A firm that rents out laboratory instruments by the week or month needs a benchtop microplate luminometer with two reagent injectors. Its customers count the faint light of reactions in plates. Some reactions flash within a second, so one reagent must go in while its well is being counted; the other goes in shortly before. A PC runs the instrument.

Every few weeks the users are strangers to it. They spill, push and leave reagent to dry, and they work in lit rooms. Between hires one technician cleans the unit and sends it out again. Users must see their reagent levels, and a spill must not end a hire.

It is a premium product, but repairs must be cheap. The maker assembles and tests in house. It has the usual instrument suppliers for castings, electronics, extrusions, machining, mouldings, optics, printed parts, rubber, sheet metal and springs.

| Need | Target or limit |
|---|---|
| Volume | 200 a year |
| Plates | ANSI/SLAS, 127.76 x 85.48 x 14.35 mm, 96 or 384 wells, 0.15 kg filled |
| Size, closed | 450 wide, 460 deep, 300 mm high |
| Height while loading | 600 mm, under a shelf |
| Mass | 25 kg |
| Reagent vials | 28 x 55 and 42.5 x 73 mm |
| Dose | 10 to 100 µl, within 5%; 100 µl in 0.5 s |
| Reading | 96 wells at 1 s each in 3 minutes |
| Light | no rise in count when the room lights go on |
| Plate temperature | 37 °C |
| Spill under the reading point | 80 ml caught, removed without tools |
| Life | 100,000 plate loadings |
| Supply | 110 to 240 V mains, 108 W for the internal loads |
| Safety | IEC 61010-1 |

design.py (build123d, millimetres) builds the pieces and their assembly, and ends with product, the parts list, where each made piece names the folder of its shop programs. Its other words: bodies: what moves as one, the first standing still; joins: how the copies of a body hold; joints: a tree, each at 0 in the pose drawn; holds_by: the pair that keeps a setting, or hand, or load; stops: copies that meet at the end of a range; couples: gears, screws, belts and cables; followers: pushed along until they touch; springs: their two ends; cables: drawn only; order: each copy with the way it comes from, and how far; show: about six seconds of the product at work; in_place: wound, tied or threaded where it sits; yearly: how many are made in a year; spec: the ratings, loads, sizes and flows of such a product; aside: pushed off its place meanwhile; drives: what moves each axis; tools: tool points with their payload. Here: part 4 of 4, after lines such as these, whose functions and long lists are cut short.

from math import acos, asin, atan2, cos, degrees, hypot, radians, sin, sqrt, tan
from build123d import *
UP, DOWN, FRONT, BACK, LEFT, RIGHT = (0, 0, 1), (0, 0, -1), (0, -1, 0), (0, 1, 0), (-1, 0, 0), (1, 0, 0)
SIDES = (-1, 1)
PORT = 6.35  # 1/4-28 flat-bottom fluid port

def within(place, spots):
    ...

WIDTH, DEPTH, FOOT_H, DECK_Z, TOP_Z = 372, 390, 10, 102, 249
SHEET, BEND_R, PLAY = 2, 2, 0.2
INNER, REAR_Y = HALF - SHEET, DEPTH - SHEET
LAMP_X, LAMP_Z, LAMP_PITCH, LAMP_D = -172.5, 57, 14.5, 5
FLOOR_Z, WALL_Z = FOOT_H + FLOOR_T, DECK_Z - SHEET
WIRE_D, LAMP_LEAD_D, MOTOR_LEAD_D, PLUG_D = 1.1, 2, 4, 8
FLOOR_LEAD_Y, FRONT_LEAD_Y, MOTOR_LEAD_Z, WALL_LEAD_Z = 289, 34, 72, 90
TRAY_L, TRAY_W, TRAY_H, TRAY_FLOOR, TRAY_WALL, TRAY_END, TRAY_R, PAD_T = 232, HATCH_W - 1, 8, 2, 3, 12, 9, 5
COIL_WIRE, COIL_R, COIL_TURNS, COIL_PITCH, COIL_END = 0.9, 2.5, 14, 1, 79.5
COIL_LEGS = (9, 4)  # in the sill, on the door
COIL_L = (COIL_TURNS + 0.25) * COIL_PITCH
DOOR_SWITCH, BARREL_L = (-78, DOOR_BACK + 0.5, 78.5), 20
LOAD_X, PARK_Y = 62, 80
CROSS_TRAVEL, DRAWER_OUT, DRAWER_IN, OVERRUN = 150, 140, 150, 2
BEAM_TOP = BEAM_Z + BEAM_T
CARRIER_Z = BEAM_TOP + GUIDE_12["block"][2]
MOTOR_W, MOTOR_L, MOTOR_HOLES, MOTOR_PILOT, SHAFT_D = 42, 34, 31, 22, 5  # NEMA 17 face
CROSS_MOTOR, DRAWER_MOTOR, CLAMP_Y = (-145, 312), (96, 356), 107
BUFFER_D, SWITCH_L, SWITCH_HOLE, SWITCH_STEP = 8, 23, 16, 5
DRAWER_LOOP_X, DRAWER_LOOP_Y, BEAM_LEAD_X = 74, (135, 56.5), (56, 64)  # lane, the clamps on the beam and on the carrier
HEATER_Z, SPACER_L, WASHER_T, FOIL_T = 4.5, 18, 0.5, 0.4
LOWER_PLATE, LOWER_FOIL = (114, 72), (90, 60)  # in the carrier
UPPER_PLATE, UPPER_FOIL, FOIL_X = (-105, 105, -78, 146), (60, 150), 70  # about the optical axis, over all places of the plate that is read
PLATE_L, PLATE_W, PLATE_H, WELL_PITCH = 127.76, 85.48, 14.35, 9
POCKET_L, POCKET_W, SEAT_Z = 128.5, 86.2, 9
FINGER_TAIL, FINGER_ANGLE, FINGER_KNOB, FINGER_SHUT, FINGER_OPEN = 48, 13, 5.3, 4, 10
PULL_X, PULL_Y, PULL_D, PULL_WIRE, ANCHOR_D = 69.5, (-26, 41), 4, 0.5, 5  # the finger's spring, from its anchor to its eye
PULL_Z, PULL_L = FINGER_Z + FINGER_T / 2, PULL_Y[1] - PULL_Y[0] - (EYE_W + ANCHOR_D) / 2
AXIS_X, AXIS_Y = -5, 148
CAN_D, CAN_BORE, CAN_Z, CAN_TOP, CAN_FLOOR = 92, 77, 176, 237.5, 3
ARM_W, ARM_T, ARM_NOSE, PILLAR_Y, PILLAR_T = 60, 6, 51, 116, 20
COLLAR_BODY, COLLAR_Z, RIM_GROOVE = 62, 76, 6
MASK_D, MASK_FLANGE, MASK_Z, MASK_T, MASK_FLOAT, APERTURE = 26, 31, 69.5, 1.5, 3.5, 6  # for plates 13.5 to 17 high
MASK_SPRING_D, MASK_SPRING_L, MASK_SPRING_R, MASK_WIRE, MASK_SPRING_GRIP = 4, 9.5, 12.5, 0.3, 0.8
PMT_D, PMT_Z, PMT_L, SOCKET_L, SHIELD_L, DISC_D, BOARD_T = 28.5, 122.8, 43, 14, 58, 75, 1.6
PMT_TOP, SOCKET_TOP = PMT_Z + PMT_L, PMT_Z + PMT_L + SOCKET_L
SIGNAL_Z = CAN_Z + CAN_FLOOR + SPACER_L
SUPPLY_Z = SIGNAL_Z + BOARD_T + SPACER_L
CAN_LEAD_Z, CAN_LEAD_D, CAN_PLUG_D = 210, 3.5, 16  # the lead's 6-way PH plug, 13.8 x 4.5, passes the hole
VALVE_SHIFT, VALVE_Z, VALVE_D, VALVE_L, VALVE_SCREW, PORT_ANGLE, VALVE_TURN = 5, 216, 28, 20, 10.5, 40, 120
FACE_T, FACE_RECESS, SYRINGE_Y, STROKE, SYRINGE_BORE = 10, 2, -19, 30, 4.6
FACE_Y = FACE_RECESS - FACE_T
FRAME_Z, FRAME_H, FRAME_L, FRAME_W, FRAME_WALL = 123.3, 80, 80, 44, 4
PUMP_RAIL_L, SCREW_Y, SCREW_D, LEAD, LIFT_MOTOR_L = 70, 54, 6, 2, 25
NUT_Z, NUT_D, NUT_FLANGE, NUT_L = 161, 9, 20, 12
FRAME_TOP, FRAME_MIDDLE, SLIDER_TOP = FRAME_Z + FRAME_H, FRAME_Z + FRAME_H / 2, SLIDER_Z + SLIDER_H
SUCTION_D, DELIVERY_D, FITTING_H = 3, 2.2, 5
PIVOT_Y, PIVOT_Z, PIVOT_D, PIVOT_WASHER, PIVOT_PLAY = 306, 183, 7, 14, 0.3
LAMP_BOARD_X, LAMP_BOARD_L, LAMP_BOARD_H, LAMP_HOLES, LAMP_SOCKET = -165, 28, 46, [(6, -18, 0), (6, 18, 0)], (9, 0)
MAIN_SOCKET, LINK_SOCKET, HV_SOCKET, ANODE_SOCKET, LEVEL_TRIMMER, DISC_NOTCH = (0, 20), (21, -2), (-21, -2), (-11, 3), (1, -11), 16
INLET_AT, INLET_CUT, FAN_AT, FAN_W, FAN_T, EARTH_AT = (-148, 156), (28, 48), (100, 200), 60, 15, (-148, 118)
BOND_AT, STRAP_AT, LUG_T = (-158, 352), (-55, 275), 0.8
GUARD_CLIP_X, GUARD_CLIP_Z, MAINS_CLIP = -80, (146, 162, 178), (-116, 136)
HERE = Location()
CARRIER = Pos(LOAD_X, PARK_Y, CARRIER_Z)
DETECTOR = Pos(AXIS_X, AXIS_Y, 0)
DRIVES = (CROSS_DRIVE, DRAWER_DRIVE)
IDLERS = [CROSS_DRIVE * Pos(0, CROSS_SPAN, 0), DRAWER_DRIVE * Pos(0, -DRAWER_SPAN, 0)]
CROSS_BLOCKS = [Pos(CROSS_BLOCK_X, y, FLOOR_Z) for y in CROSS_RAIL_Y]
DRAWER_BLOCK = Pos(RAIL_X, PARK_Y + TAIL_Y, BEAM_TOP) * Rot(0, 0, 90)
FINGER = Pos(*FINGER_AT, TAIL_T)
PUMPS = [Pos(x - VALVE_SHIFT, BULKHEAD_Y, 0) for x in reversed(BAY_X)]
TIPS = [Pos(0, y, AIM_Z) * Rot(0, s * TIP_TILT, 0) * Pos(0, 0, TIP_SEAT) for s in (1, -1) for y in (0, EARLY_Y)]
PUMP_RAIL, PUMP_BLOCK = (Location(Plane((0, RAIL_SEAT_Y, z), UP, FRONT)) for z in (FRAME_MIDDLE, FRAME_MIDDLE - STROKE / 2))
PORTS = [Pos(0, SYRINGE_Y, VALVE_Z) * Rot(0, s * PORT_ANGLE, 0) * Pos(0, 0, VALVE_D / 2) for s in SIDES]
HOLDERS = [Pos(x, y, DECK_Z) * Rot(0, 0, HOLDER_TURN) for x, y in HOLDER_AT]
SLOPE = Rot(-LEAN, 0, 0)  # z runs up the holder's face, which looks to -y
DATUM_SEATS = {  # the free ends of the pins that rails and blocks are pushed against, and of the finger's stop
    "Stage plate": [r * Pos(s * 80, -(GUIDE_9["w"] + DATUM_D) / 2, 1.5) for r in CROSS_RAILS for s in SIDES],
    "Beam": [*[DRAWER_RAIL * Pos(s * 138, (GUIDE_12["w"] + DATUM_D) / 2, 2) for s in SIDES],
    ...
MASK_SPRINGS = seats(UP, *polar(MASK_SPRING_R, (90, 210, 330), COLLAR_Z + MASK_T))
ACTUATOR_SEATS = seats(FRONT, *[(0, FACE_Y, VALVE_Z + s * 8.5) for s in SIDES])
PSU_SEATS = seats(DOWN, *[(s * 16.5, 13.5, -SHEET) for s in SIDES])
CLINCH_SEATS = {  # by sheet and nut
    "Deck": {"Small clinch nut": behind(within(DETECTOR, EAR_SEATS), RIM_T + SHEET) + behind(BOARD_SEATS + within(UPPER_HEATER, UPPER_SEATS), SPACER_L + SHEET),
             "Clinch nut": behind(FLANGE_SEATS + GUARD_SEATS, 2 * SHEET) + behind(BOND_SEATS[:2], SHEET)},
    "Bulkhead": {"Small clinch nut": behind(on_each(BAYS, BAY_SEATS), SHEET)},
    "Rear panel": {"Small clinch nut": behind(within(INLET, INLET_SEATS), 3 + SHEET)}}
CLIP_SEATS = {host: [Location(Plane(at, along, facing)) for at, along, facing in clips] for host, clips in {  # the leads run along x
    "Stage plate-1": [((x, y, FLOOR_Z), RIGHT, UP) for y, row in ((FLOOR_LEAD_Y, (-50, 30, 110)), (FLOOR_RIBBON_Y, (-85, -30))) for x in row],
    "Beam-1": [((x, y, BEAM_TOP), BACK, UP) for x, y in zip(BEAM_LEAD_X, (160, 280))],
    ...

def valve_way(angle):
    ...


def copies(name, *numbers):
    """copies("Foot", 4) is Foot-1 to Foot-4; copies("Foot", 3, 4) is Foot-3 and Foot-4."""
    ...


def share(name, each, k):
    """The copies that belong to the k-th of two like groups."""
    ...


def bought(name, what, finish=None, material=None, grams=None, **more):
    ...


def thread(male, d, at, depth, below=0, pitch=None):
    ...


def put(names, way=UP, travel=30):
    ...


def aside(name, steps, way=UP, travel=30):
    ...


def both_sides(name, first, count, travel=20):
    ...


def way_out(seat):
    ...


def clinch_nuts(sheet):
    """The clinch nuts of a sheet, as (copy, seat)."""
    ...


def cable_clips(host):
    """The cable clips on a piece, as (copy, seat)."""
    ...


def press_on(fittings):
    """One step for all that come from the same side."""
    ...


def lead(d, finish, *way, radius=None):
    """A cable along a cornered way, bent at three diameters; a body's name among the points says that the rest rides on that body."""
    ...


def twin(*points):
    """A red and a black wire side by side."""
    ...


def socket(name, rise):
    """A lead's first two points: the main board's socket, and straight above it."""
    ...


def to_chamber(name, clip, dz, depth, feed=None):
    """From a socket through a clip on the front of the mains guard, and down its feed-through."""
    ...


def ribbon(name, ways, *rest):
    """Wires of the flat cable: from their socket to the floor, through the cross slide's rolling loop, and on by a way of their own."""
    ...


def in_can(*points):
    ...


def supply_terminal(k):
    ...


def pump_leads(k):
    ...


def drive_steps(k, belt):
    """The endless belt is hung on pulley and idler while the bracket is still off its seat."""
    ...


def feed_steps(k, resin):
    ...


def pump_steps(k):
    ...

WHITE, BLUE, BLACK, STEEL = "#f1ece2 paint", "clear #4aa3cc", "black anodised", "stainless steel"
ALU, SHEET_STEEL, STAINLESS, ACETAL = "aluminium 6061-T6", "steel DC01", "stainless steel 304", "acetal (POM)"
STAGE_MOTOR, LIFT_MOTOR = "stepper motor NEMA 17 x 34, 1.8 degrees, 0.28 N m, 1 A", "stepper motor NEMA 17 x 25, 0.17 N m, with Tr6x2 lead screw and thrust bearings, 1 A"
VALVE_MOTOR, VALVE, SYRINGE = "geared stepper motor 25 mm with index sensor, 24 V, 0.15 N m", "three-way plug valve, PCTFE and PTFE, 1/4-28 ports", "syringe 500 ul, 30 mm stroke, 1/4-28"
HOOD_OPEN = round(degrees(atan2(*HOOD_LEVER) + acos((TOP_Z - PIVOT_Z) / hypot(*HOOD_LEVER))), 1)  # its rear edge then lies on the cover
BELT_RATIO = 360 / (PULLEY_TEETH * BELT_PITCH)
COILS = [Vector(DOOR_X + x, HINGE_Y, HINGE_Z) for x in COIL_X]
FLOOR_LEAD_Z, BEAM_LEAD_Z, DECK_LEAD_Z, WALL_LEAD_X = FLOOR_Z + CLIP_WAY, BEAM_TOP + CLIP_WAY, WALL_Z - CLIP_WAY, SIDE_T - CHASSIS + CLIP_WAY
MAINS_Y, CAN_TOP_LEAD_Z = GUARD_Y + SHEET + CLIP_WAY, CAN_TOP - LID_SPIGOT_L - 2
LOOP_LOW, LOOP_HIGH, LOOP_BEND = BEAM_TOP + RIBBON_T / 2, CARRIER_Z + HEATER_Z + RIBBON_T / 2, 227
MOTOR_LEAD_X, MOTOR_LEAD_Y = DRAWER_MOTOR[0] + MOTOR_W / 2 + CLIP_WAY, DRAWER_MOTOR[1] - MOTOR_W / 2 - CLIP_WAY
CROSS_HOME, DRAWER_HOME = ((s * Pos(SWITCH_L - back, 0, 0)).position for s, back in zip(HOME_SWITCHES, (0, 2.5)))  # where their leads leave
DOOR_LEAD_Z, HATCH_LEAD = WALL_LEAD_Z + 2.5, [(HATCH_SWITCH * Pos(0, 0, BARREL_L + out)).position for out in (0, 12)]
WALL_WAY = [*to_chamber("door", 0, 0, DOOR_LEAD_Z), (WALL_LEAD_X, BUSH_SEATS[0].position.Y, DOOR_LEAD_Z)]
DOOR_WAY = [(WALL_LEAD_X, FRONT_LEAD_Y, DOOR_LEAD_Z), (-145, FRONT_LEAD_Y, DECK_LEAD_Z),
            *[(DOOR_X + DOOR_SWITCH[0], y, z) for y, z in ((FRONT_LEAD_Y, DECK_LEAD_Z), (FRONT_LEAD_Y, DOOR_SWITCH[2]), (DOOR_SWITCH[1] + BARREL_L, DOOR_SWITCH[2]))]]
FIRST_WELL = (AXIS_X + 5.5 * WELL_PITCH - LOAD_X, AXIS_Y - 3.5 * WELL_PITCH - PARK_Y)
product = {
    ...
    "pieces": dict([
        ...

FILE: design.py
        bought("Barrel switch", "inductive proximity switch M5x0.5, 1.5 mm on all metals, 24 V two-wire", STEEL, STAINLESS, 3, threads=thread(True, 5, [Pos(0, 0, BARREL_L)], BARREL_L)),
        *[bought(f"{name} heater", f"self-adhesive foil heater {size[0]} x {size[1]}, 24 V {watts} W, with thermistor and thermal fuse", "#b06a20 plastic", "PET", grams)
          for name, size, watts, grams in (("Lower", LOWER_FOIL, 24, 4), ("Upper", UPPER_FOIL, 12, 6))],
        bought("Microplate", "96-well microplate, white, ANSI/SLAS", "white plastic", "PS", 60),  # the user's consumable; it lifts the mask and holds the finger back

        bought("Photomultiplier", "end-window photomultiplier 28 mm, bialkali, 300 to 650 nm", "clear", "glass", 35),
        # The tube runs on positive high voltage: its cathode is earthed, like the shield and the rings round it, so no field stands across the glass there.
        bought("Tube socket", "photomultiplier socket for +1.25 kV, earthed cathode, with divider, anode load, 2 kV coupling capacitor and leads", "black plastic", "PBT-GF30 V0", 14),
        bought("Magnetic shield", "mu-metal shield for a 28 mm tube", "steel", "steel DC01", 40), bought("Light guide", "fused silica rod 8 x 40, polished", "clear", "glass", 4.4),
        bought("Injector tip", "jet tip 0.5, PEEK, with 1/4-28 finger nut and ferrule", "black plastic", "PPSU", 1.5, threads=thread(True, PORT, [HERE], 7)),
        bought("Tip plug", "port plug 1/4-28", "black plastic", ACETAL, 1.5, threads=thread(True, PORT, [HERE], 7)),

        bought("Lead screw", LIFT_MOTOR, "steel", "stainless steel 303", 17, threads=thread(True, SCREW_D, [Pos(0, 0, FRAME_TOP - 3)], FRAME_H - FRAME_WALL - 3.5, pitch=LEAD)),
        bought("Lead nut", "anti-backlash flange nut Tr6x2", "white plastic", ACETAL, 2, threads=thread(False, SCREW_D, [Pos(0, SCREW_Y, NUT_Z + 3)], NUT_L + 3, pitch=LEAD)),
        bought("Valve motor", VALVE_MOTOR, "zinc steel", "steel DC01", 65, threads=thread(False, 3, ACTUATOR_SEATS, 5, -FACE_Y)), bought("Valve shaft", VALVE_MOTOR, "steel", "steel C45", 3),
        bought("Valve body", VALVE, "#d5dcdc plastic", "PTFE", 20, threads=thread(False, PORT, PORTS + [valve_way(180) * Pos(0, 0, VALVE_D / 2)], FITTING_H)), bought("Valve plug", VALVE, "white plastic", "PTFE", 2.5),
        *[bought(name, f"finger nut 1/4-28 with ferrule for {d} tube", "white plastic", "PP", 0.5, threads=thread(True, PORT, [HERE], FITTING_H)) for name, d in (("Suction fitting", SUCTION_D), ("Delivery fitting", DELIVERY_D))],
        bought("Syringe nut", SYRINGE, STEEL, "stainless steel 316", 5, threads=thread(True, PORT, [Pos(0, 0, VALVE_Z - VALVE_D / 2 + FITTING_H)], FITTING_H)),
        bought("Syringe barrel", SYRINGE, "clear", "glass", 1), bought("Syringe gland", SYRINGE, "white plastic", "PTFE", 0.6), bought("Plunger", SYRINGE, STEEL, "stainless steel 316", 3),
        *[bought(f"{side} suction tube", "PTFE tube 3 x 1.6", "#e4f0f6 plastic", "PTFE", 2.5, flexible=True) for side in ("Right", "Left")],
        *[bought(f"{size} delivery tube", "PTFE tube 1.6 x 0.8 in a black sleeve", "black plastic", "PTFE", 1.5, flexible=True) for size in ("Long", "Short")],
        bought("Small bottle", "glass vial 20 ml", "clear", "glass", 16), bought("Large bottle", "glass vial 50 ml", "clear", "glass", 34),
        *[bought(f"{size} strap", "elastic rubber cord 5", "black rubber", "rubber EPDM", 3) for size in ("Short", "Long")], bought("Tube grommet", "rubber grommet 3 x 5.5 for 2 sheet", "black rubber", "rubber EPDM", 0.2),

        bought("Power supply", "enclosed power supply 100-240 V to 24 V 4.5 A 108 W", "aluminium", "aluminium 5052-H32", 340, threads=thread(False, 3, PSU_SEATS, 5, SHEET)),
        bought("Mains inlet", "IEC C14 inlet with switch, 2 A fuse and filter, 250 V", "black plastic", "PA6 V0", 70),
        bought("Fan", "fan 60 x 15, 24 V 1.5 W", "black plastic", "PBT-GF30 V0", 35), bought("Earth lug", "toothed ring terminal M4", "zinc steel", "copper", 0.8),
    ]),
    "bodies": {
        "frame": [],
        "cross slide": ["Beam-1", *copies("Cross block", 2), *copies("Beam screw", 8), "Cross clamp-1", *copies("Clamp screw", 2), "Drawer rail-1", *copies("Rail screw", 9, 14), *copies("Buffer", 3, 4),
                        "Home switch-2", "Switch screw-2", "Motor bracket-2", *copies("Bracket screw", 3, 4), "Stage motor-2", *copies("Stage motor screw", 5, 8), "Idler race-2", "Idler screw-2", "Drawer belt-1",
                        *copies("Datum pin", 5, 8), *copies("Ribbon clamp", 2, 3), *copies("Ribbon screw", 3, 6), *dict(cable_clips("Beam-1") + cable_clips("Stage motor-2"))],
        "drawer": ["Carrier-1", "Drawer block-1", *copies("Carrier screw", 4), "Drawer clamp-1", *copies("Clamp screw", 3, 4), "Finger screw-1", "Spring anchor-1", "Finger spring-1", *copies("Datum pin", 9, 11),
                   "Lower heater plate-1", "Lower heater-1", *copies("Heater washer", 4), *copies("Lower heater screw", 4), "Ribbon clamp-4", *copies("Ribbon screw", 7, 8), "Microplate-1"],
        **{f"{axis} pulley": [f"Pulley-{k}", f"Stage motor shaft-{k}", f"Pulley set screw-{k}"] for k, axis in ((1, "cross"), (2, "drawer"))},
        "cross idler": ["Idler-1"], "drawer idler": ["Idler-2"], "door": ["Door-1", *copies("Door magnet", 3, 4)], "mask": ["Mask-1"], "finger": ["Plate finger-1"],
        "hood": ["Hood sheet-1", *copies("Cheek", 2), "Handle-1", *copies("Handle screw", 2), *copies("Handle washer", 2)],
        **{f"plunger {k}": [f"{n}-{k}" for n in ("Pump slider", "Pump block", "Lead nut", "Plunger pin", "Pin set screw", "Thumb screw", "Plunger")] + share("Slider screw", 4, k) + share("Nut screw", 2, k) for k in (1, 2)},
        **{f"screw {k}": [f"Lead screw-{k}", f"Foot bearing inner-{k}"] for k in (1, 2)},
        **{f"valve {k}": [f"Valve shaft-{k}", f"Valve plug-{k}"] for k in (1, 2)},
    },
    "joins": [
        *[["Hood sheet-1", c, "glue"] for c in copies("Cheek", 2)],  # solvent cement
        ["Shell-1", "Shell tail-1", "weld"],  # butt seam, ground flush
        *[["Deck gasket-1", wall, "glue"] for wall in ("Front wall-1", "Rear wall-1", "Side wall-1", "Hatch wall-1")],  # self-adhesive foam and foil
        *[[f"{n} gasket-1", host, "glue"] for n, host in (("Door", "Bezel-1"), ("Bridge", "Bulkhead-1"), ("Collar", "Deck-1"), ("Hatch", "Hatch-1"))], *[[c, "Hatch-1", "glue"] for c in copies("Hatch washer", 2)],
        ["Lower heater-1", "Lower heater plate-1", "glue"], *[[c, "Upper heater plate-1", "glue"] for c in copies("Upper heater", 2)],
        ["Light guide-1", "Guide ferrule-1", "glue"], ["Lid spigot-1", "Lid-1", "glue"], *[[c, host, "glue"] for k, host in ((1, "Bezel-1"), (2, "Door-1")) for c in share("Door magnet", 2, k)],  # epoxy
        *[[f"{n} lens-1", "Shell-1", "press"] for n in ("Green", "Red", "Dark")],
        *[[copy, f"{sheet}-1", "press"] for sheet in CLINCH_SEATS for copy, _ in clinch_nuts(sheet)],  # the sheet flows into a groove of each nut
        *[[c, "Bulkhead-1", "crimp"] for c in copies("Rivet nut", 4)], *[[c, "Rear panel-1", "clamp"] for c in copies("Clip nut", 2)],
        *[[copy, host, "glue"] for host in CLIP_SEATS for copy, _ in cable_clips(host)],  # self-adhesive
        *[[c, "Stage plate-1", "press"] for c in copies("Wall dowel", 4)], *[[c, "Bezel-1", "press"] for c in copies("Hinge pin", 2)],
        *[[f"Datum pin-{k}", host, "press"] for k, host in enumerate((h for h in ("Stage plate-1", "Beam-1", "Carrier-1", *copies("Pump frame", 2)) for _ in DATUM_SEATS[h[:-2]]), 1)],
        *[[c, "Photomultiplier-1", "press"] for c in copies("Tube ring", 2)], ["Neck ring-1", "Neck-1", "press"], ["Can ring-1", "Neck-1", "press"], ["Lid ring-1", "Lid spigot-1", "press"],  # stretched on
        *[[c, "Magnetic shield-1", "press"] for c in copies("Tube ring", 2)], ["Tube socket-1", "Photomultiplier-1", "press"],  # pushed in by hand
        *[[f"{n} potting-1", f"Feed bush-{k}", "glue"] for k, n in enumerate(("Wall", "Stage"), 1)],
        *[[c, "Collar-1", "press"] for c in copies("Mask magnet", 4) + copies("Mask pin", 2) + copies("Mask spring", 3)], *[["Mask plate-1", c, "magnet"] for c in copies("Mask magnet", 4)],
        ["Magnetic shield-1", "Neck-1", "glue"],  # conductive epoxy, which earths it
        ["Lead plug-1", "Front wall-1", "press"], ["Split plug-1", "Can-1", "press"], ["Microplate-1", "Carrier-1", "rests"], ["Tray pad-1", "Spill tray-1", "rests"],
        *[[f"{a}-{k}", f"{b}-{k}", "press"] for k in (1, 2) for a, b in (("Foot bearing outer", "Pump frame"), ("Foot bearing inner", "Lead screw"))],
        *[[c, "Deck-1", "rests"] for c in copies("Holder", 2)],
        ["Short strap-1", "Small bottle-1", "tie"], ["Long strap-1", "Large bottle-1", "tie"], ["Short strap-1", "Holder-1", "tie"], ["Long strap-1", "Holder-2", "tie"],  # no knot: the stretched cord is pinched in the notches
        *[[f"{tube} tube-1", nut, "crimp"] for tube, nut in (("Right suction", "Suction fitting-1"), ("Left suction", "Suction fitting-2"), ("Long delivery", "Delivery fitting-1"),
                                                           ("Short delivery", "Delivery fitting-2"), ("Long delivery", "Injector tip-1"), ("Short delivery", "Injector tip-2"))],  # a ferrule that the finger nut closes, and lets go again
    ],
    # The controller lets the drawer out only with the cross slide at 0, and holds that still until the drawer is in again; the ranges don't say so
    "joints": [
        {"name": "cross", "type": "slide", "on": "frame", "moves": "cross slide", "at": list(CROSS_BLOCKS[1].position), "axis": RIGHT, "range": [-CROSS_TRAVEL - OVERRUN, OVERRUN]},
        {"name": "drawer", "type": "slide", "on": "cross slide", "moves": "drawer", "at": list(DRAWER_BLOCK.position), "axis": BACK, "range": [-DRAWER_OUT - OVERRUN, DRAWER_IN + OVERRUN]},
        *[{"name": f"{axis} {wheel}", "type": "hinge", "on": on, "moves": f"{axis} {wheel}", "at": list(places[k].position), "axis": UP}
          for k, (axis, on) in enumerate((("cross", "frame"), ("drawer", "cross slide"))) for wheel, places in (("pulley", DRIVES), ("idler", IDLERS))],
        {"name": "door", "type": "hinge", "on": "frame", "moves": "door", "at": list(COILS[0]), "axis": RIGHT, "range": [0, 90]},
        {"name": "hood", "type": "hinge", "on": "frame", "moves": "hood", "at": [0, PIVOT_Y, PIVOT_Z], "axis": LEFT, "range": [0, HOOD_OPEN], "holds_by": "hand"},
        {"name": "mask", "type": "slide", "on": "frame", "moves": "mask", "at": [AXIS_X, AXIS_Y, COLLAR_Z], "axis": UP, "range": [0, MASK_FLOAT]},
        # Without a plate the finger goes on by FINGER_SHUT, to its pin; the range starts on the plate
        {"name": "finger", "type": "hinge", "on": "drawer", "moves": "finger", "at": list((CARRIER * FINGER).position), "axis": UP, "range": [0, FINGER_OPEN]},
        *[j for k, p in enumerate(PUMPS, 1) for j in (
            {"name": f"plunger {k}", "type": "slide", "on": "frame", "moves": f"plunger {k}", "at": list((p * PUMP_BLOCK).position), "axis": UP, "range": [0, STROKE]},
            {"name": f"screw {k}", "type": "hinge", "on": "frame", "moves": f"screw {k}", "at": list((p * Pos(0, SCREW_Y, FRAME_TOP)).position), "axis": UP},
            {"name": f"valve {k}", "type": "hinge", "on": "frame", "moves": f"valve {k}", "at": list((p * valve_way(0)).position), "axis": BACK, "range": [0, VALVE_TURN]})],
    ],
    "stops": [
        {"joint": "cross", "at": -CROSS_TRAVEL - OVERRUN, "between": ["Cross block-2", "Buffer-1"]}, {"joint": "cross", "at": OVERRUN, "between": ["Cross block-2", "Buffer-2"]},
        {"joint": "drawer", "at": -DRAWER_OUT - OVERRUN, "between": ["Drawer block-1", "Buffer-3"]}, {"joint": "drawer", "at": DRAWER_IN + OVERRUN, "between": ["Drawer block-1", "Buffer-4"]},
        {"joint": "hood", "at": 0, "between": ["Hood sheet-1", "Shell-1"]}, {"joint": "hood", "at": HOOD_OPEN, "between": ["Hood sheet-1", "Cover-1"]},
        {"joint": "mask", "at": 0, "between": ["Mask-1", "Mask plate-1"]}, {"joint": "mask", "at": MASK_FLOAT, "between": ["Mask-1", "Collar-1"]},
        {"joint": "door", "at": 0, "between": ["Door-1", "Bezel-1"]}, {"joint": "finger", "at": 0, "between": ["Plate finger-1", "Microplate-1"]},
    ],
    "couples": [
        *[c for k, axis in ((1, "cross"), (2, "drawer")) for c in (
            {"follows": f"{axis} pulley", "drive": axis, "ratio": BELT_RATIO, "between": [f"Pulley-{k}", f"{axis.title()} clamp-1"], "belt": f"{axis.title()} belt-1"},
            {"follows": f"{axis} idler", "drive": f"{axis} pulley", "between": [f"Idler-{k}", f"Pulley-{k}"], "belt": f"{axis.title()} belt-1"})],
        *[{"follows": f"screw {k}", "drive": f"plunger {k}", "ratio": -360 / LEAD, "between": [f"Lead screw-{k}", f"Lead nut-{k}"]} for k in (1, 2)],
    ],
    "followers": [{"joint": joint, "between": pair, "toward": -1} for joint, pair in (("door", ["Door-1", "Carrier-1"]), ("mask", ["Mask-1", "Microplate-1"]), ("finger", ["Plate finger-1", "Bezel-1"]))],
    "springs": [
        *[{"copy": f"Door spring-{k}", "from": ["frame", list(at + (0, COIL_LEGS[0], COIL_R))], "to": ["door", list(at + (COIL_L, -COIL_R, -COIL_LEGS[1]))]} for k, at in enumerate(COILS, 1)],
        *[{"copy": f"Mask spring-{k}", "from": ["frame", list((s * Pos(0, 0, MASK_SPRING_L)).position)], "to": ["mask", list(s.position)]} for k, s in enumerate(within(DETECTOR, MASK_SPRINGS), 1)],
        {"copy": "Finger spring-1", **{end: [body, list((CARRIER * Pos(PULL_X, y, PULL_Z)).position)] for end, body, y in zip(("from", "to"), ("drawer", "finger"), PULL_Y)}},
    ],
    # Stage: 0.28 N m holding and 0.16 running on a 6.37 pitch radius. Plungers: run at 0.75 A to spare the glass, 0.13 N m holding and 0.065 at 10 turns a second, through a 2 mm lead at 30%.
    "drives": [
        *[{"joint": axis, "by": [f"Stage motor-{k}", f"Stage motor shaft-{k}"], "rated": 25, "peak": 44, "speed": 150} for k, axis in ((1, "cross"), (2, "drawer"))],
        *[{"joint": f"plunger {k}", "by": [f"Plunger motor-{k}", f"Lead screw-{k}"], "rated": 60, "peak": 120, "speed": 20} for k in (1, 2)],
        *[{"joint": f"valve {k}", "by": [f"Valve motor-{k}", f"Valve shaft-{k}"], "rated": 0.15, "peak": 0.2, "speed": 480} for k in (1, 2)],
    ],
    "tools": [{"on": "Carrier-1", "at": [LOAD_X, PARK_Y, CARRIER_Z + SEAT_Z], "payload_kg": 0.15}],
    # Mains, 110 to 240 V, 2 A fuse and switch in the inlet: live, neutral and earth to the supply, behind the mains guard; earth also to the rear panel's own stud and the deck's own screw, and by a strap to the detector's arm.
    # Shell, cover, chamber and can are bonded by their screws, in threads and countersinks that are masked from anodising and paint. The supply's minus is linked to earth.
    # 24 V 4.5 A, supply to the main board's "supply" socket: six A4988 drivers (stage motors 1 A, plunger motors 0.75 A, valve motors 0.3 A), two heater switches (1 A each), the fan and six proximity switches.
    # 12 V 0.5 A, converter on the main board: the detector's lead, to the signal board, and by the link to the tube supply board, whose +0.6 to +1.05 kV, set by a trimmer and limited to 2 mA, goes to the tube's socket.
    # 5 V 1 A, converter on the main board: controller, USB bridge, drivers' logic, lamps, and the signal board's amplifier and discriminator.
    # Each motor, heater, switch and the fan has the main board's socket of its name; a valve motor's lead also carries its index sensor.
    # The valves' leads end in 6-way XH plugs, the detector's in 6-way PH plugs at both ends, so they can't be swapped. A TVS array behind the USB socket guards both data lines.
    # A 10-way high-flex flat cable feeds the stage: 4 ways the lower heater and its thermistor, 2 the drawer's switch, 4 its motor. Between screwed clamps it rolls on the floor for the cross slide, at radius 8,
    # and its heater ways roll on the beam for the drawer, at 8.75. Both bends travel at half their slide's speed; they are drawn standing
    # The switches of door and hatch lie in series, and gate the detector's high-voltage enable in hardware. There is no stop button; the inlet's switch cuts all drives.
    "cables": [
        *[lead(2.4, colour, (INLET_AT[0] + dx, DEPTH - 42, z), (INLET_AT[0] + dx, MAINS_Y, z), *[(MAINS_CLIP[0] + s * 11, MAINS_Y, MAINS_CLIP[1] + 3 * (k - 1)) for s in SIDES],
               (supply_terminal(k).X, MAINS_Y, supply_terminal(k).Z), supply_terminal(k))
          for k, (colour, dx, z) in enumerate((("brown rubber", 7, 146), ("blue rubber", -7, 152), ("green rubber", 0, 164)))],
        lead(2.4, "green rubber", (INLET_AT[0], DEPTH - 42, 138), (INLET_AT[0], 339, 138), (INLET_AT[0] + 12, 339, EARTH_AT[1]), (INLET_AT[0] + 12, REAR_Y - LUG_T, EARTH_AT[1])),
        lead(2.4, "green rubber", (BOND_AT[0], DEPTH - 42, 140), (BOND_AT[0], 338, 140), (BOND_AT[0], 338, 122), (BOND_AT[0], BOND_AT[1] + 12, DECK_Z + LUG_T)),
        lead(2.4, "green rubber", *[(STRAP_AT[0], STRAP_AT[1] + 12, z) for z in (DECK_Z + LUG_T, 192)], *[(AXIS_X, AXIS_Y + PILLAR_Y + 12, z) for z in (192, CAN_Z + LUG_T)]),
        lead(1.5, "green rubber", supply_terminal(2), *[supply_terminal(k) - (0, 8, 0) for k in (2, 3)], supply_terminal(3), radius=4.6),
        *[lead(2.4, colour, supply_terminal(k), (supply_terminal(k).X, y, supply_terminal(k).Z), (-20, y, 144), *[Vector(p) + (dx, 0, 0) for p in reversed(socket("supply", 144))])
          for k, colour, y, dx in ((3, "black rubber", 346, 2), (4, "red rubber", 350, -2))],
        *twin(*socket("fan", 160), (FAN_AT[0] - 15, 379, 160), (FAN_AT[0] - 15, 379, FAN_AT[1] - FAN_W / 2)),
        *pump_leads(1), *pump_leads(2),
        lead(3.5, "black rubber", *socket("detector", 232), (AXIS_X, 324, 232), (AXIS_X, 280, CAN_LEAD_Z), *in_can((*MAIN_SOCKET, CAN_LEAD_Z), (*MAIN_SOCKET, SIGNAL_Z + BOARD_T))),
        lead(2, "grey rubber", *in_can((*LINK_SOCKET, SIGNAL_Z + BOARD_T + 1), (*LINK_SOCKET, 210), (34.5, -2, 210), (34.5, -2, CAN_TOP_LEAD_Z), (*LINK_SOCKET, CAN_TOP_LEAD_Z), (*LINK_SOCKET, SUPPLY_Z + BOARD_T + 1))),
        lead(2, "red rubber", *in_can((*HV_SOCKET, SUPPLY_Z + BOARD_T + 1), (*HV_SOCKET, CAN_TOP_LEAD_Z), (-34.5, -2, CAN_TOP_LEAD_Z), (-34.5, -2, 190), (-12, -2, 190), (-12, -2, SOCKET_TOP))),
        lead(2, "black rubber", *in_can((*ANODE_SOCKET, SOCKET_TOP), (-17, 7, 188), (*ANODE_SOCKET, SIGNAL_Z))),  # coaxial, with slack for the socket's float
        lead(MOTOR_LEAD_D, "grey rubber", *to_chamber("cross motor", 1, -2, 72), (CROSS_MOTOR[0] + MOTOR_W / 2 + 4, 315, 72)),
        *twin(*to_chamber("cross home", 1, 2.5, 72), (-106, FLOOR_LEAD_Y, 50), *[(x, y, FLOOR_LEAD_Z) for x, y in ((-106, FLOOR_LEAD_Y), (146, FLOOR_LEAD_Y), (146, 224), (CROSS_HOME.X, 224), (CROSS_HOME.X, CROSS_HOME.Y))]),
        *ribbon("lower heater", range(4), (BEAM_LEAD_X[0], 180, BEAM_LEAD_Z), (BEAM_LEAD_X[0], 118, BEAM_LEAD_Z), (DRAWER_LOOP_X, 118, LOOP_LOW), (DRAWER_LOOP_X, LOOP_BEND, LOOP_LOW), (DRAWER_LOOP_X, LOOP_BEND, LOOP_HIGH),
                "drawer", (DRAWER_LOOP_X, 121, LOOP_HIGH), *[(DRAWER_LOOP_X, y, LOOP_HIGH - 0.7) for y in (118, PARK_Y + LOWER_FOIL[1] / 2 - 4)]),
        *ribbon("drawer home", range(4, 6), *[(BEAM_LEAD_X[1] - 2.5, y, BEAM_LEAD_Z) for y in (260, MOTOR_LEAD_Y)], *[(x, y, MOTOR_LEAD_Z) for x, y in ((BEAM_LEAD_X[1] - 2.5, MOTOR_LEAD_Y), (MOTOR_LEAD_X, MOTOR_LEAD_Y), (MOTOR_LEAD_X, 372))],
                *[(DRAWER_HOME.X, DRAWER_HOME.Y, z) for z in (62, BEAM_TOP + SWITCH_STEP)]),
        *ribbon("drawer motor", range(6, 10), *[(BEAM_LEAD_X[1] + 1.5, y, z) for y, z in ((260, BEAM_LEAD_Z), (316, BEAM_LEAD_Z), (316, 88))], (DRAWER_MOTOR[0], 316, 88), (DRAWER_MOTOR[0], 331, 88)),
        *twin(*to_chamber("upper heater", 0, 3, 90), (-95, 280, 90), (-95, 220, 90), (-95, 220, WALL_Z - SPACER_L + FOIL_T)),
        *twin(*[(AXIS_X + s * 45, 220, z) for s, z in ((-1, WALL_Z - SPACER_L + FOIL_T), (-1, 90), (1, 90), (1, WALL_Z - SPACER_L + FOIL_T))]),
        twin(*WALL_WAY, (WALL_LEAD_X, 230, DOOR_LEAD_Z), *[p + (0, WIRE_D, 0) for p in reversed(HATCH_LEAD)])[0], twin(*HATCH_LEAD, (WALL_LEAD_X, 172, DOOR_LEAD_Z), *DOOR_WAY)[0], twin(*WALL_WAY, *DOOR_WAY)[1],
        lead(LAMP_LEAD_D, "grey rubber", *to_chamber("lamps", 0, -3, WALL_LEAD_Z - 2), *[(WALL_LEAD_X, y, WALL_LEAD_Z - 2) for y in (309.5, 24)], (-135, 24, 80), (-135, 24, LAMP_Z), (-135, 4.5, LAMP_Z),
             (LAMP_BOARD_X + LAMP_SOCKET[0], 4.5, LAMP_Z)),
    ],
    "order": [
        put("Stage plate-1"), put(copies("Foot", 4), DOWN), put(copies("Foot screw", 4), DOWN), put(copies("Wall dowel", 4) + copies("Datum pin", 4)),
        *[put([f"Cross rail-{k}", f"Cross block-{k}"]) for k in (1, 2)], {**put(copies("Rail screw", 8)), "aside": {c: [-20, 0, 0] for c in copies("Cross block", 2)}},
        put(copies("Buffer", 2)), put("Home switch-1"), put("Switch screw-1"),
        put("Ribbon clamp-1"), put(copies("Ribbon screw", 2)), *press_on(cable_clips("Stage plate-1")),
        *drive_steps(1, "Cross belt-1"), put("Cross clamp-1"), *aside("beam", [put("Beam-1"), put(copies("Datum pin", 5, 6)), put(copies("Datum pin", 7, 8), DOWN)]), put(copies("Beam screw", 8) + copies("Clamp screw", 2)),
        put(["Drawer rail-1", "Drawer block-1"]), put(copies("Rail screw", 9, 14)), put(copies("Buffer", 3, 4)), put("Home switch-2"), put("Switch screw-2"),
        *drive_steps(2, "Drawer belt-1"), *press_on(cable_clips("Beam-1") + cable_clips("Stage motor-2")), put(copies("Ribbon clamp", 2, 3)), put(copies("Ribbon screw", 3, 6)), put("Drawer clamp-1"),
        *aside("carrier", [put("Carrier-1"), put(copies("Datum pin", 9, 10), DOWN), put("Datum pin-11"), put(copies("Heater washer", 4)),
                           *aside("lower heater", [put("Lower heater plate-1"), put("Lower heater-1", DOWN)]), put(copies("Lower heater screw", 4)), put("Ribbon clamp-4"), put(copies("Ribbon screw", 7, 8))]),
        put(copies("Carrier screw", 4) + copies("Clamp screw", 3, 4)),
        put("Plate finger-1"), put("Finger screw-1"), put("Spring anchor-1"), put("Finger spring-1"), put("Microplate-1"),
        put(["Hatch wall-1", "Side wall-1"]), put(copies("Wall screw", 6), DOWN), *press_on(cable_clips("Hatch wall-1")), put("Barrel switch-2", RIGHT), put("Switch nut-2", RIGHT),
        put("Rear wall-1", BACK), put(copies("Wall screw", 11, 14), BACK),
        *aside("front", [
            put("Front wall-1"),
            *aside("door", [put("Bezel-1"), put(copies("Door magnet", 2), FRONT), put("Door gasket-1", FRONT), put(copies("Door spring", 2), FRONT),
                            *aside("flap", [put("Door-1"), put(copies("Door magnet", 3, 4), BACK)], FRONT), *both_sides("Hinge pin", 1, 1, 35), put("Barrel switch-1", BACK), put("Switch nut-1", BACK)], FRONT),
            put(copies("Bezel screw", 4), FRONT), put(copies("Board washer", 2), FRONT), put("Lamp board-1", FRONT), put(copies("Board screw", 10, 11), FRONT), put("Lead plug-1", BACK)], FRONT),
        put(copies("Wall screw", 7, 10), FRONT), put(copies("Sill screw", 4), DOWN), put("Deck gasket-1"),
        *aside("deck", [put("Deck-1"), *press_on(clinch_nuts("Deck") + cable_clips("Deck-1")), put("Pillar-1"), put(copies("Pillar screw", 2), DOWN),
                        *feed_steps(1, "Wall potting-1"), *feed_steps(2, "Stage potting-1"), put(copies("Heater spacer", 4), DOWN),
                        *aside("upper heater", [put("Upper heater plate-1"), put(copies("Upper heater", 2))], DOWN), put(copies("Upper heater screw", 4), DOWN),
                        put(copies("Earth lug", 2, 3)), put(copies("Bond screw", 2))]),
        put(copies("Housing screw", 12, 17)), *aside("bulkhead", [put("Bulkhead-1"), *press_on(clinch_nuts("Bulkhead")), *both_sides("Rivet nut", 1, 1), *both_sides("Rivet nut", 3, 1)], UP, 160),
        *aside("guard", [put("Mains guard-1"), *press_on(cable_clips("Mains guard-1"))], UP, 100), put(copies("Panel screw", 5, 10)),
        put("Collar gasket-1"), *aside("collar", [put("Collar-1"), put(copies("Mask spring", 3) + copies("Mask magnet", 4) + copies("Mask pin", 2), DOWN),
                          *aside("guide", [put("Light guide-1"), put("Guide ferrule-1")], UP, 45)], UP, 40),

        put(copies("Collar screw", 3)), *[put(name, way_out(tip), 45) for name, tip in zip(copies("Injector tip", 2) + copies("Tip plug", 2), TIPS)],
        {"group": "detector", "steps": [
            put("Neck plate-1"), put("Neck-1", UP, 70), put("Arm-1"), put(copies("Neck screw", 4)), put("Neck ring-1", DOWN, 10), put("Can ring-1", UP, 10), put("Can-1"), put(copies("Spacer", 3), UP, 70), put("Split plug-1", BACK),
            put("Magnetic shield-1", UP, 120), put("Window ring-1", UP, 120), *aside("tube", [put("Photomultiplier-1"), put("Tube ring-1", DOWN), put("Tube ring-2"), put("Tube socket-1")], UP, 120),
            put("Tube spring-1", UP, 70), put("Signal board-1", UP, 60), put(copies("Spacer", 4, 6), UP, 50), put("Tube supply board-1"), put(copies("Board screw", 3))]},
        {"put": ["@detector"], "path": [[0, 0, 9], [0, -200, 0]]}, put(copies("Arm screw", 2)), put("Earth lug-4"), put("Bond screw-3"), put("Bridge gasket-1", FRONT, 10),
        *aside("lid", [put("Lid-1"), put("Lid spigot-1", DOWN, 70), put("Lid ring-1", DOWN, 10)], UP, 70), put(copies("Lid screw", 3)),
        put(copies("Blank", 2), FRONT, 20), put(copies("Blank screw", 4), FRONT, 15), *pump_steps(1), *pump_steps(2),
        put(copies("Spacer", 7, 12)), put("Main board-1"), put(copies("Board screw", 4, 9)),
        *aside("rear", [put("Rear panel-1"), *press_on(clinch_nuts("Rear panel")), put(copies("Clip nut", 2), FRONT), put("Power supply-1", FRONT), put(copies("Supply screw", 2), BACK),
                        put("Mains inlet-1", BACK, 50), put(copies("Inlet screw", 2), BACK), put("Fan-1", FRONT), put(copies("Fan screw", 4), BACK), put(copies("Fan nut", 4), FRONT), put("Earth screw-1", BACK), put("Earth lug-1", FRONT), put("Earth nut-1", FRONT)], BACK, 80),
        put(copies("Panel screw", 4), BACK),
        *aside("shell", [put("Shell-1"), put("Shell tail-1", BACK), put(["Green lens-1", "Red lens-1", "Dark lens-1"], FRONT)], FRONT, 400), put(copies("Housing screw", 3), LEFT, 20), put(copies("Housing screw", 4, 7), RIGHT, 20),
        put("Cover-1", UP, 160), *both_sides("Housing screw", 8, 1), *both_sides("Housing screw", 10, 1),
        {"group": "mask", "steps": [put("Mask plate-1"), put("Mask-1")]}, {"put": ["@mask"], "path": [[0, 0, -MASK_FLOAT], [-TRAY_L, 0, 0]]},
        *aside("tray", [put("Hatch-1"), put(["Hatch gasket-1", *copies("Hatch washer", 2), "Spill tray-1"], RIGHT), put(copies("Tray screw", 2), LEFT), put("Tray pad-1")], LEFT, TRAY_L + 10),
        put(copies("Hatch screw", 2), LEFT),
        *[step for k, (bottle, strap) in enumerate((("Small bottle-1", "Short strap-1"), ("Large bottle-1", "Long strap-1"))) for step in
          aside(f"holder {k + 1}", [put(f"Holder-{k + 1}"), put(f"Tube grommet-{k + 1}", way_out(HOLDERS[k] * SLOPE), 10), put(bottle, way_out(HOLDERS[k] * SLOPE * Rot(90, 0, 0)), 50), {"put": [strap], "in_place": "tied"}], UP, 150)],
        *[{"put": [f"{tube} tube-1"], "in_place": "threaded"} for tube in ("Long delivery", "Short delivery", "Right suction", "Left suction")],
        *aside("hood", [put("Hood sheet-1"), *both_sides("Cheek", 1, 1), put("Handle-1", FRONT), put(copies("Handle washer", 2), BACK), put(copies("Handle screw", 2), BACK),
                        put("Pivot washer-1", RIGHT), put("Pivot washer-2", LEFT), *both_sides("Pivot bush", 1, 1)], UP, 170),
        *both_sides("Pivot screw", 1, 1),
    ],
    "show": [
        {"move": {"hood": HOOD_OPEN, "drawer": -DRAWER_OUT}, "seconds": 1.2},
        {"move": {"drawer": FIRST_WELL[1]}, "seconds": 1.2},
        {"move": {"cross": FIRST_WELL[0], "valve 1": VALVE_TURN, "valve 2": VALVE_TURN}, "seconds": 0.4},
        {"move": {"plunger 1": 9, "plunger 2": 9}, "seconds": 0.5},
        {"move": {"cross": FIRST_WELL[0] - 11 * WELL_PITCH, "drawer": FIRST_WELL[1] + 7 * WELL_PITCH, "plunger 1": STROKE, "plunger 2": STROKE}, "seconds": 1.2},
        {"move": {"valve 1": 0, "valve 2": 0}, "seconds": 0.3},
        {"move": {"cross": 0, "drawer": 0, "plunger 1": 0, "plunger 2": 0}, "seconds": 1.5},
        {"move": {"drawer": -DRAWER_OUT}, "seconds": 1},
        {"move": {"hood": 0, "drawer": 0}, "seconds": 1},
    ],
    "spec": {"size": [385, 410, 255], "grams": 22000, "volts": 230, "watts": 108, "hot": dict.fromkeys(["Lower heater-1", *copies("Upper heater", 2)], 50)},
}
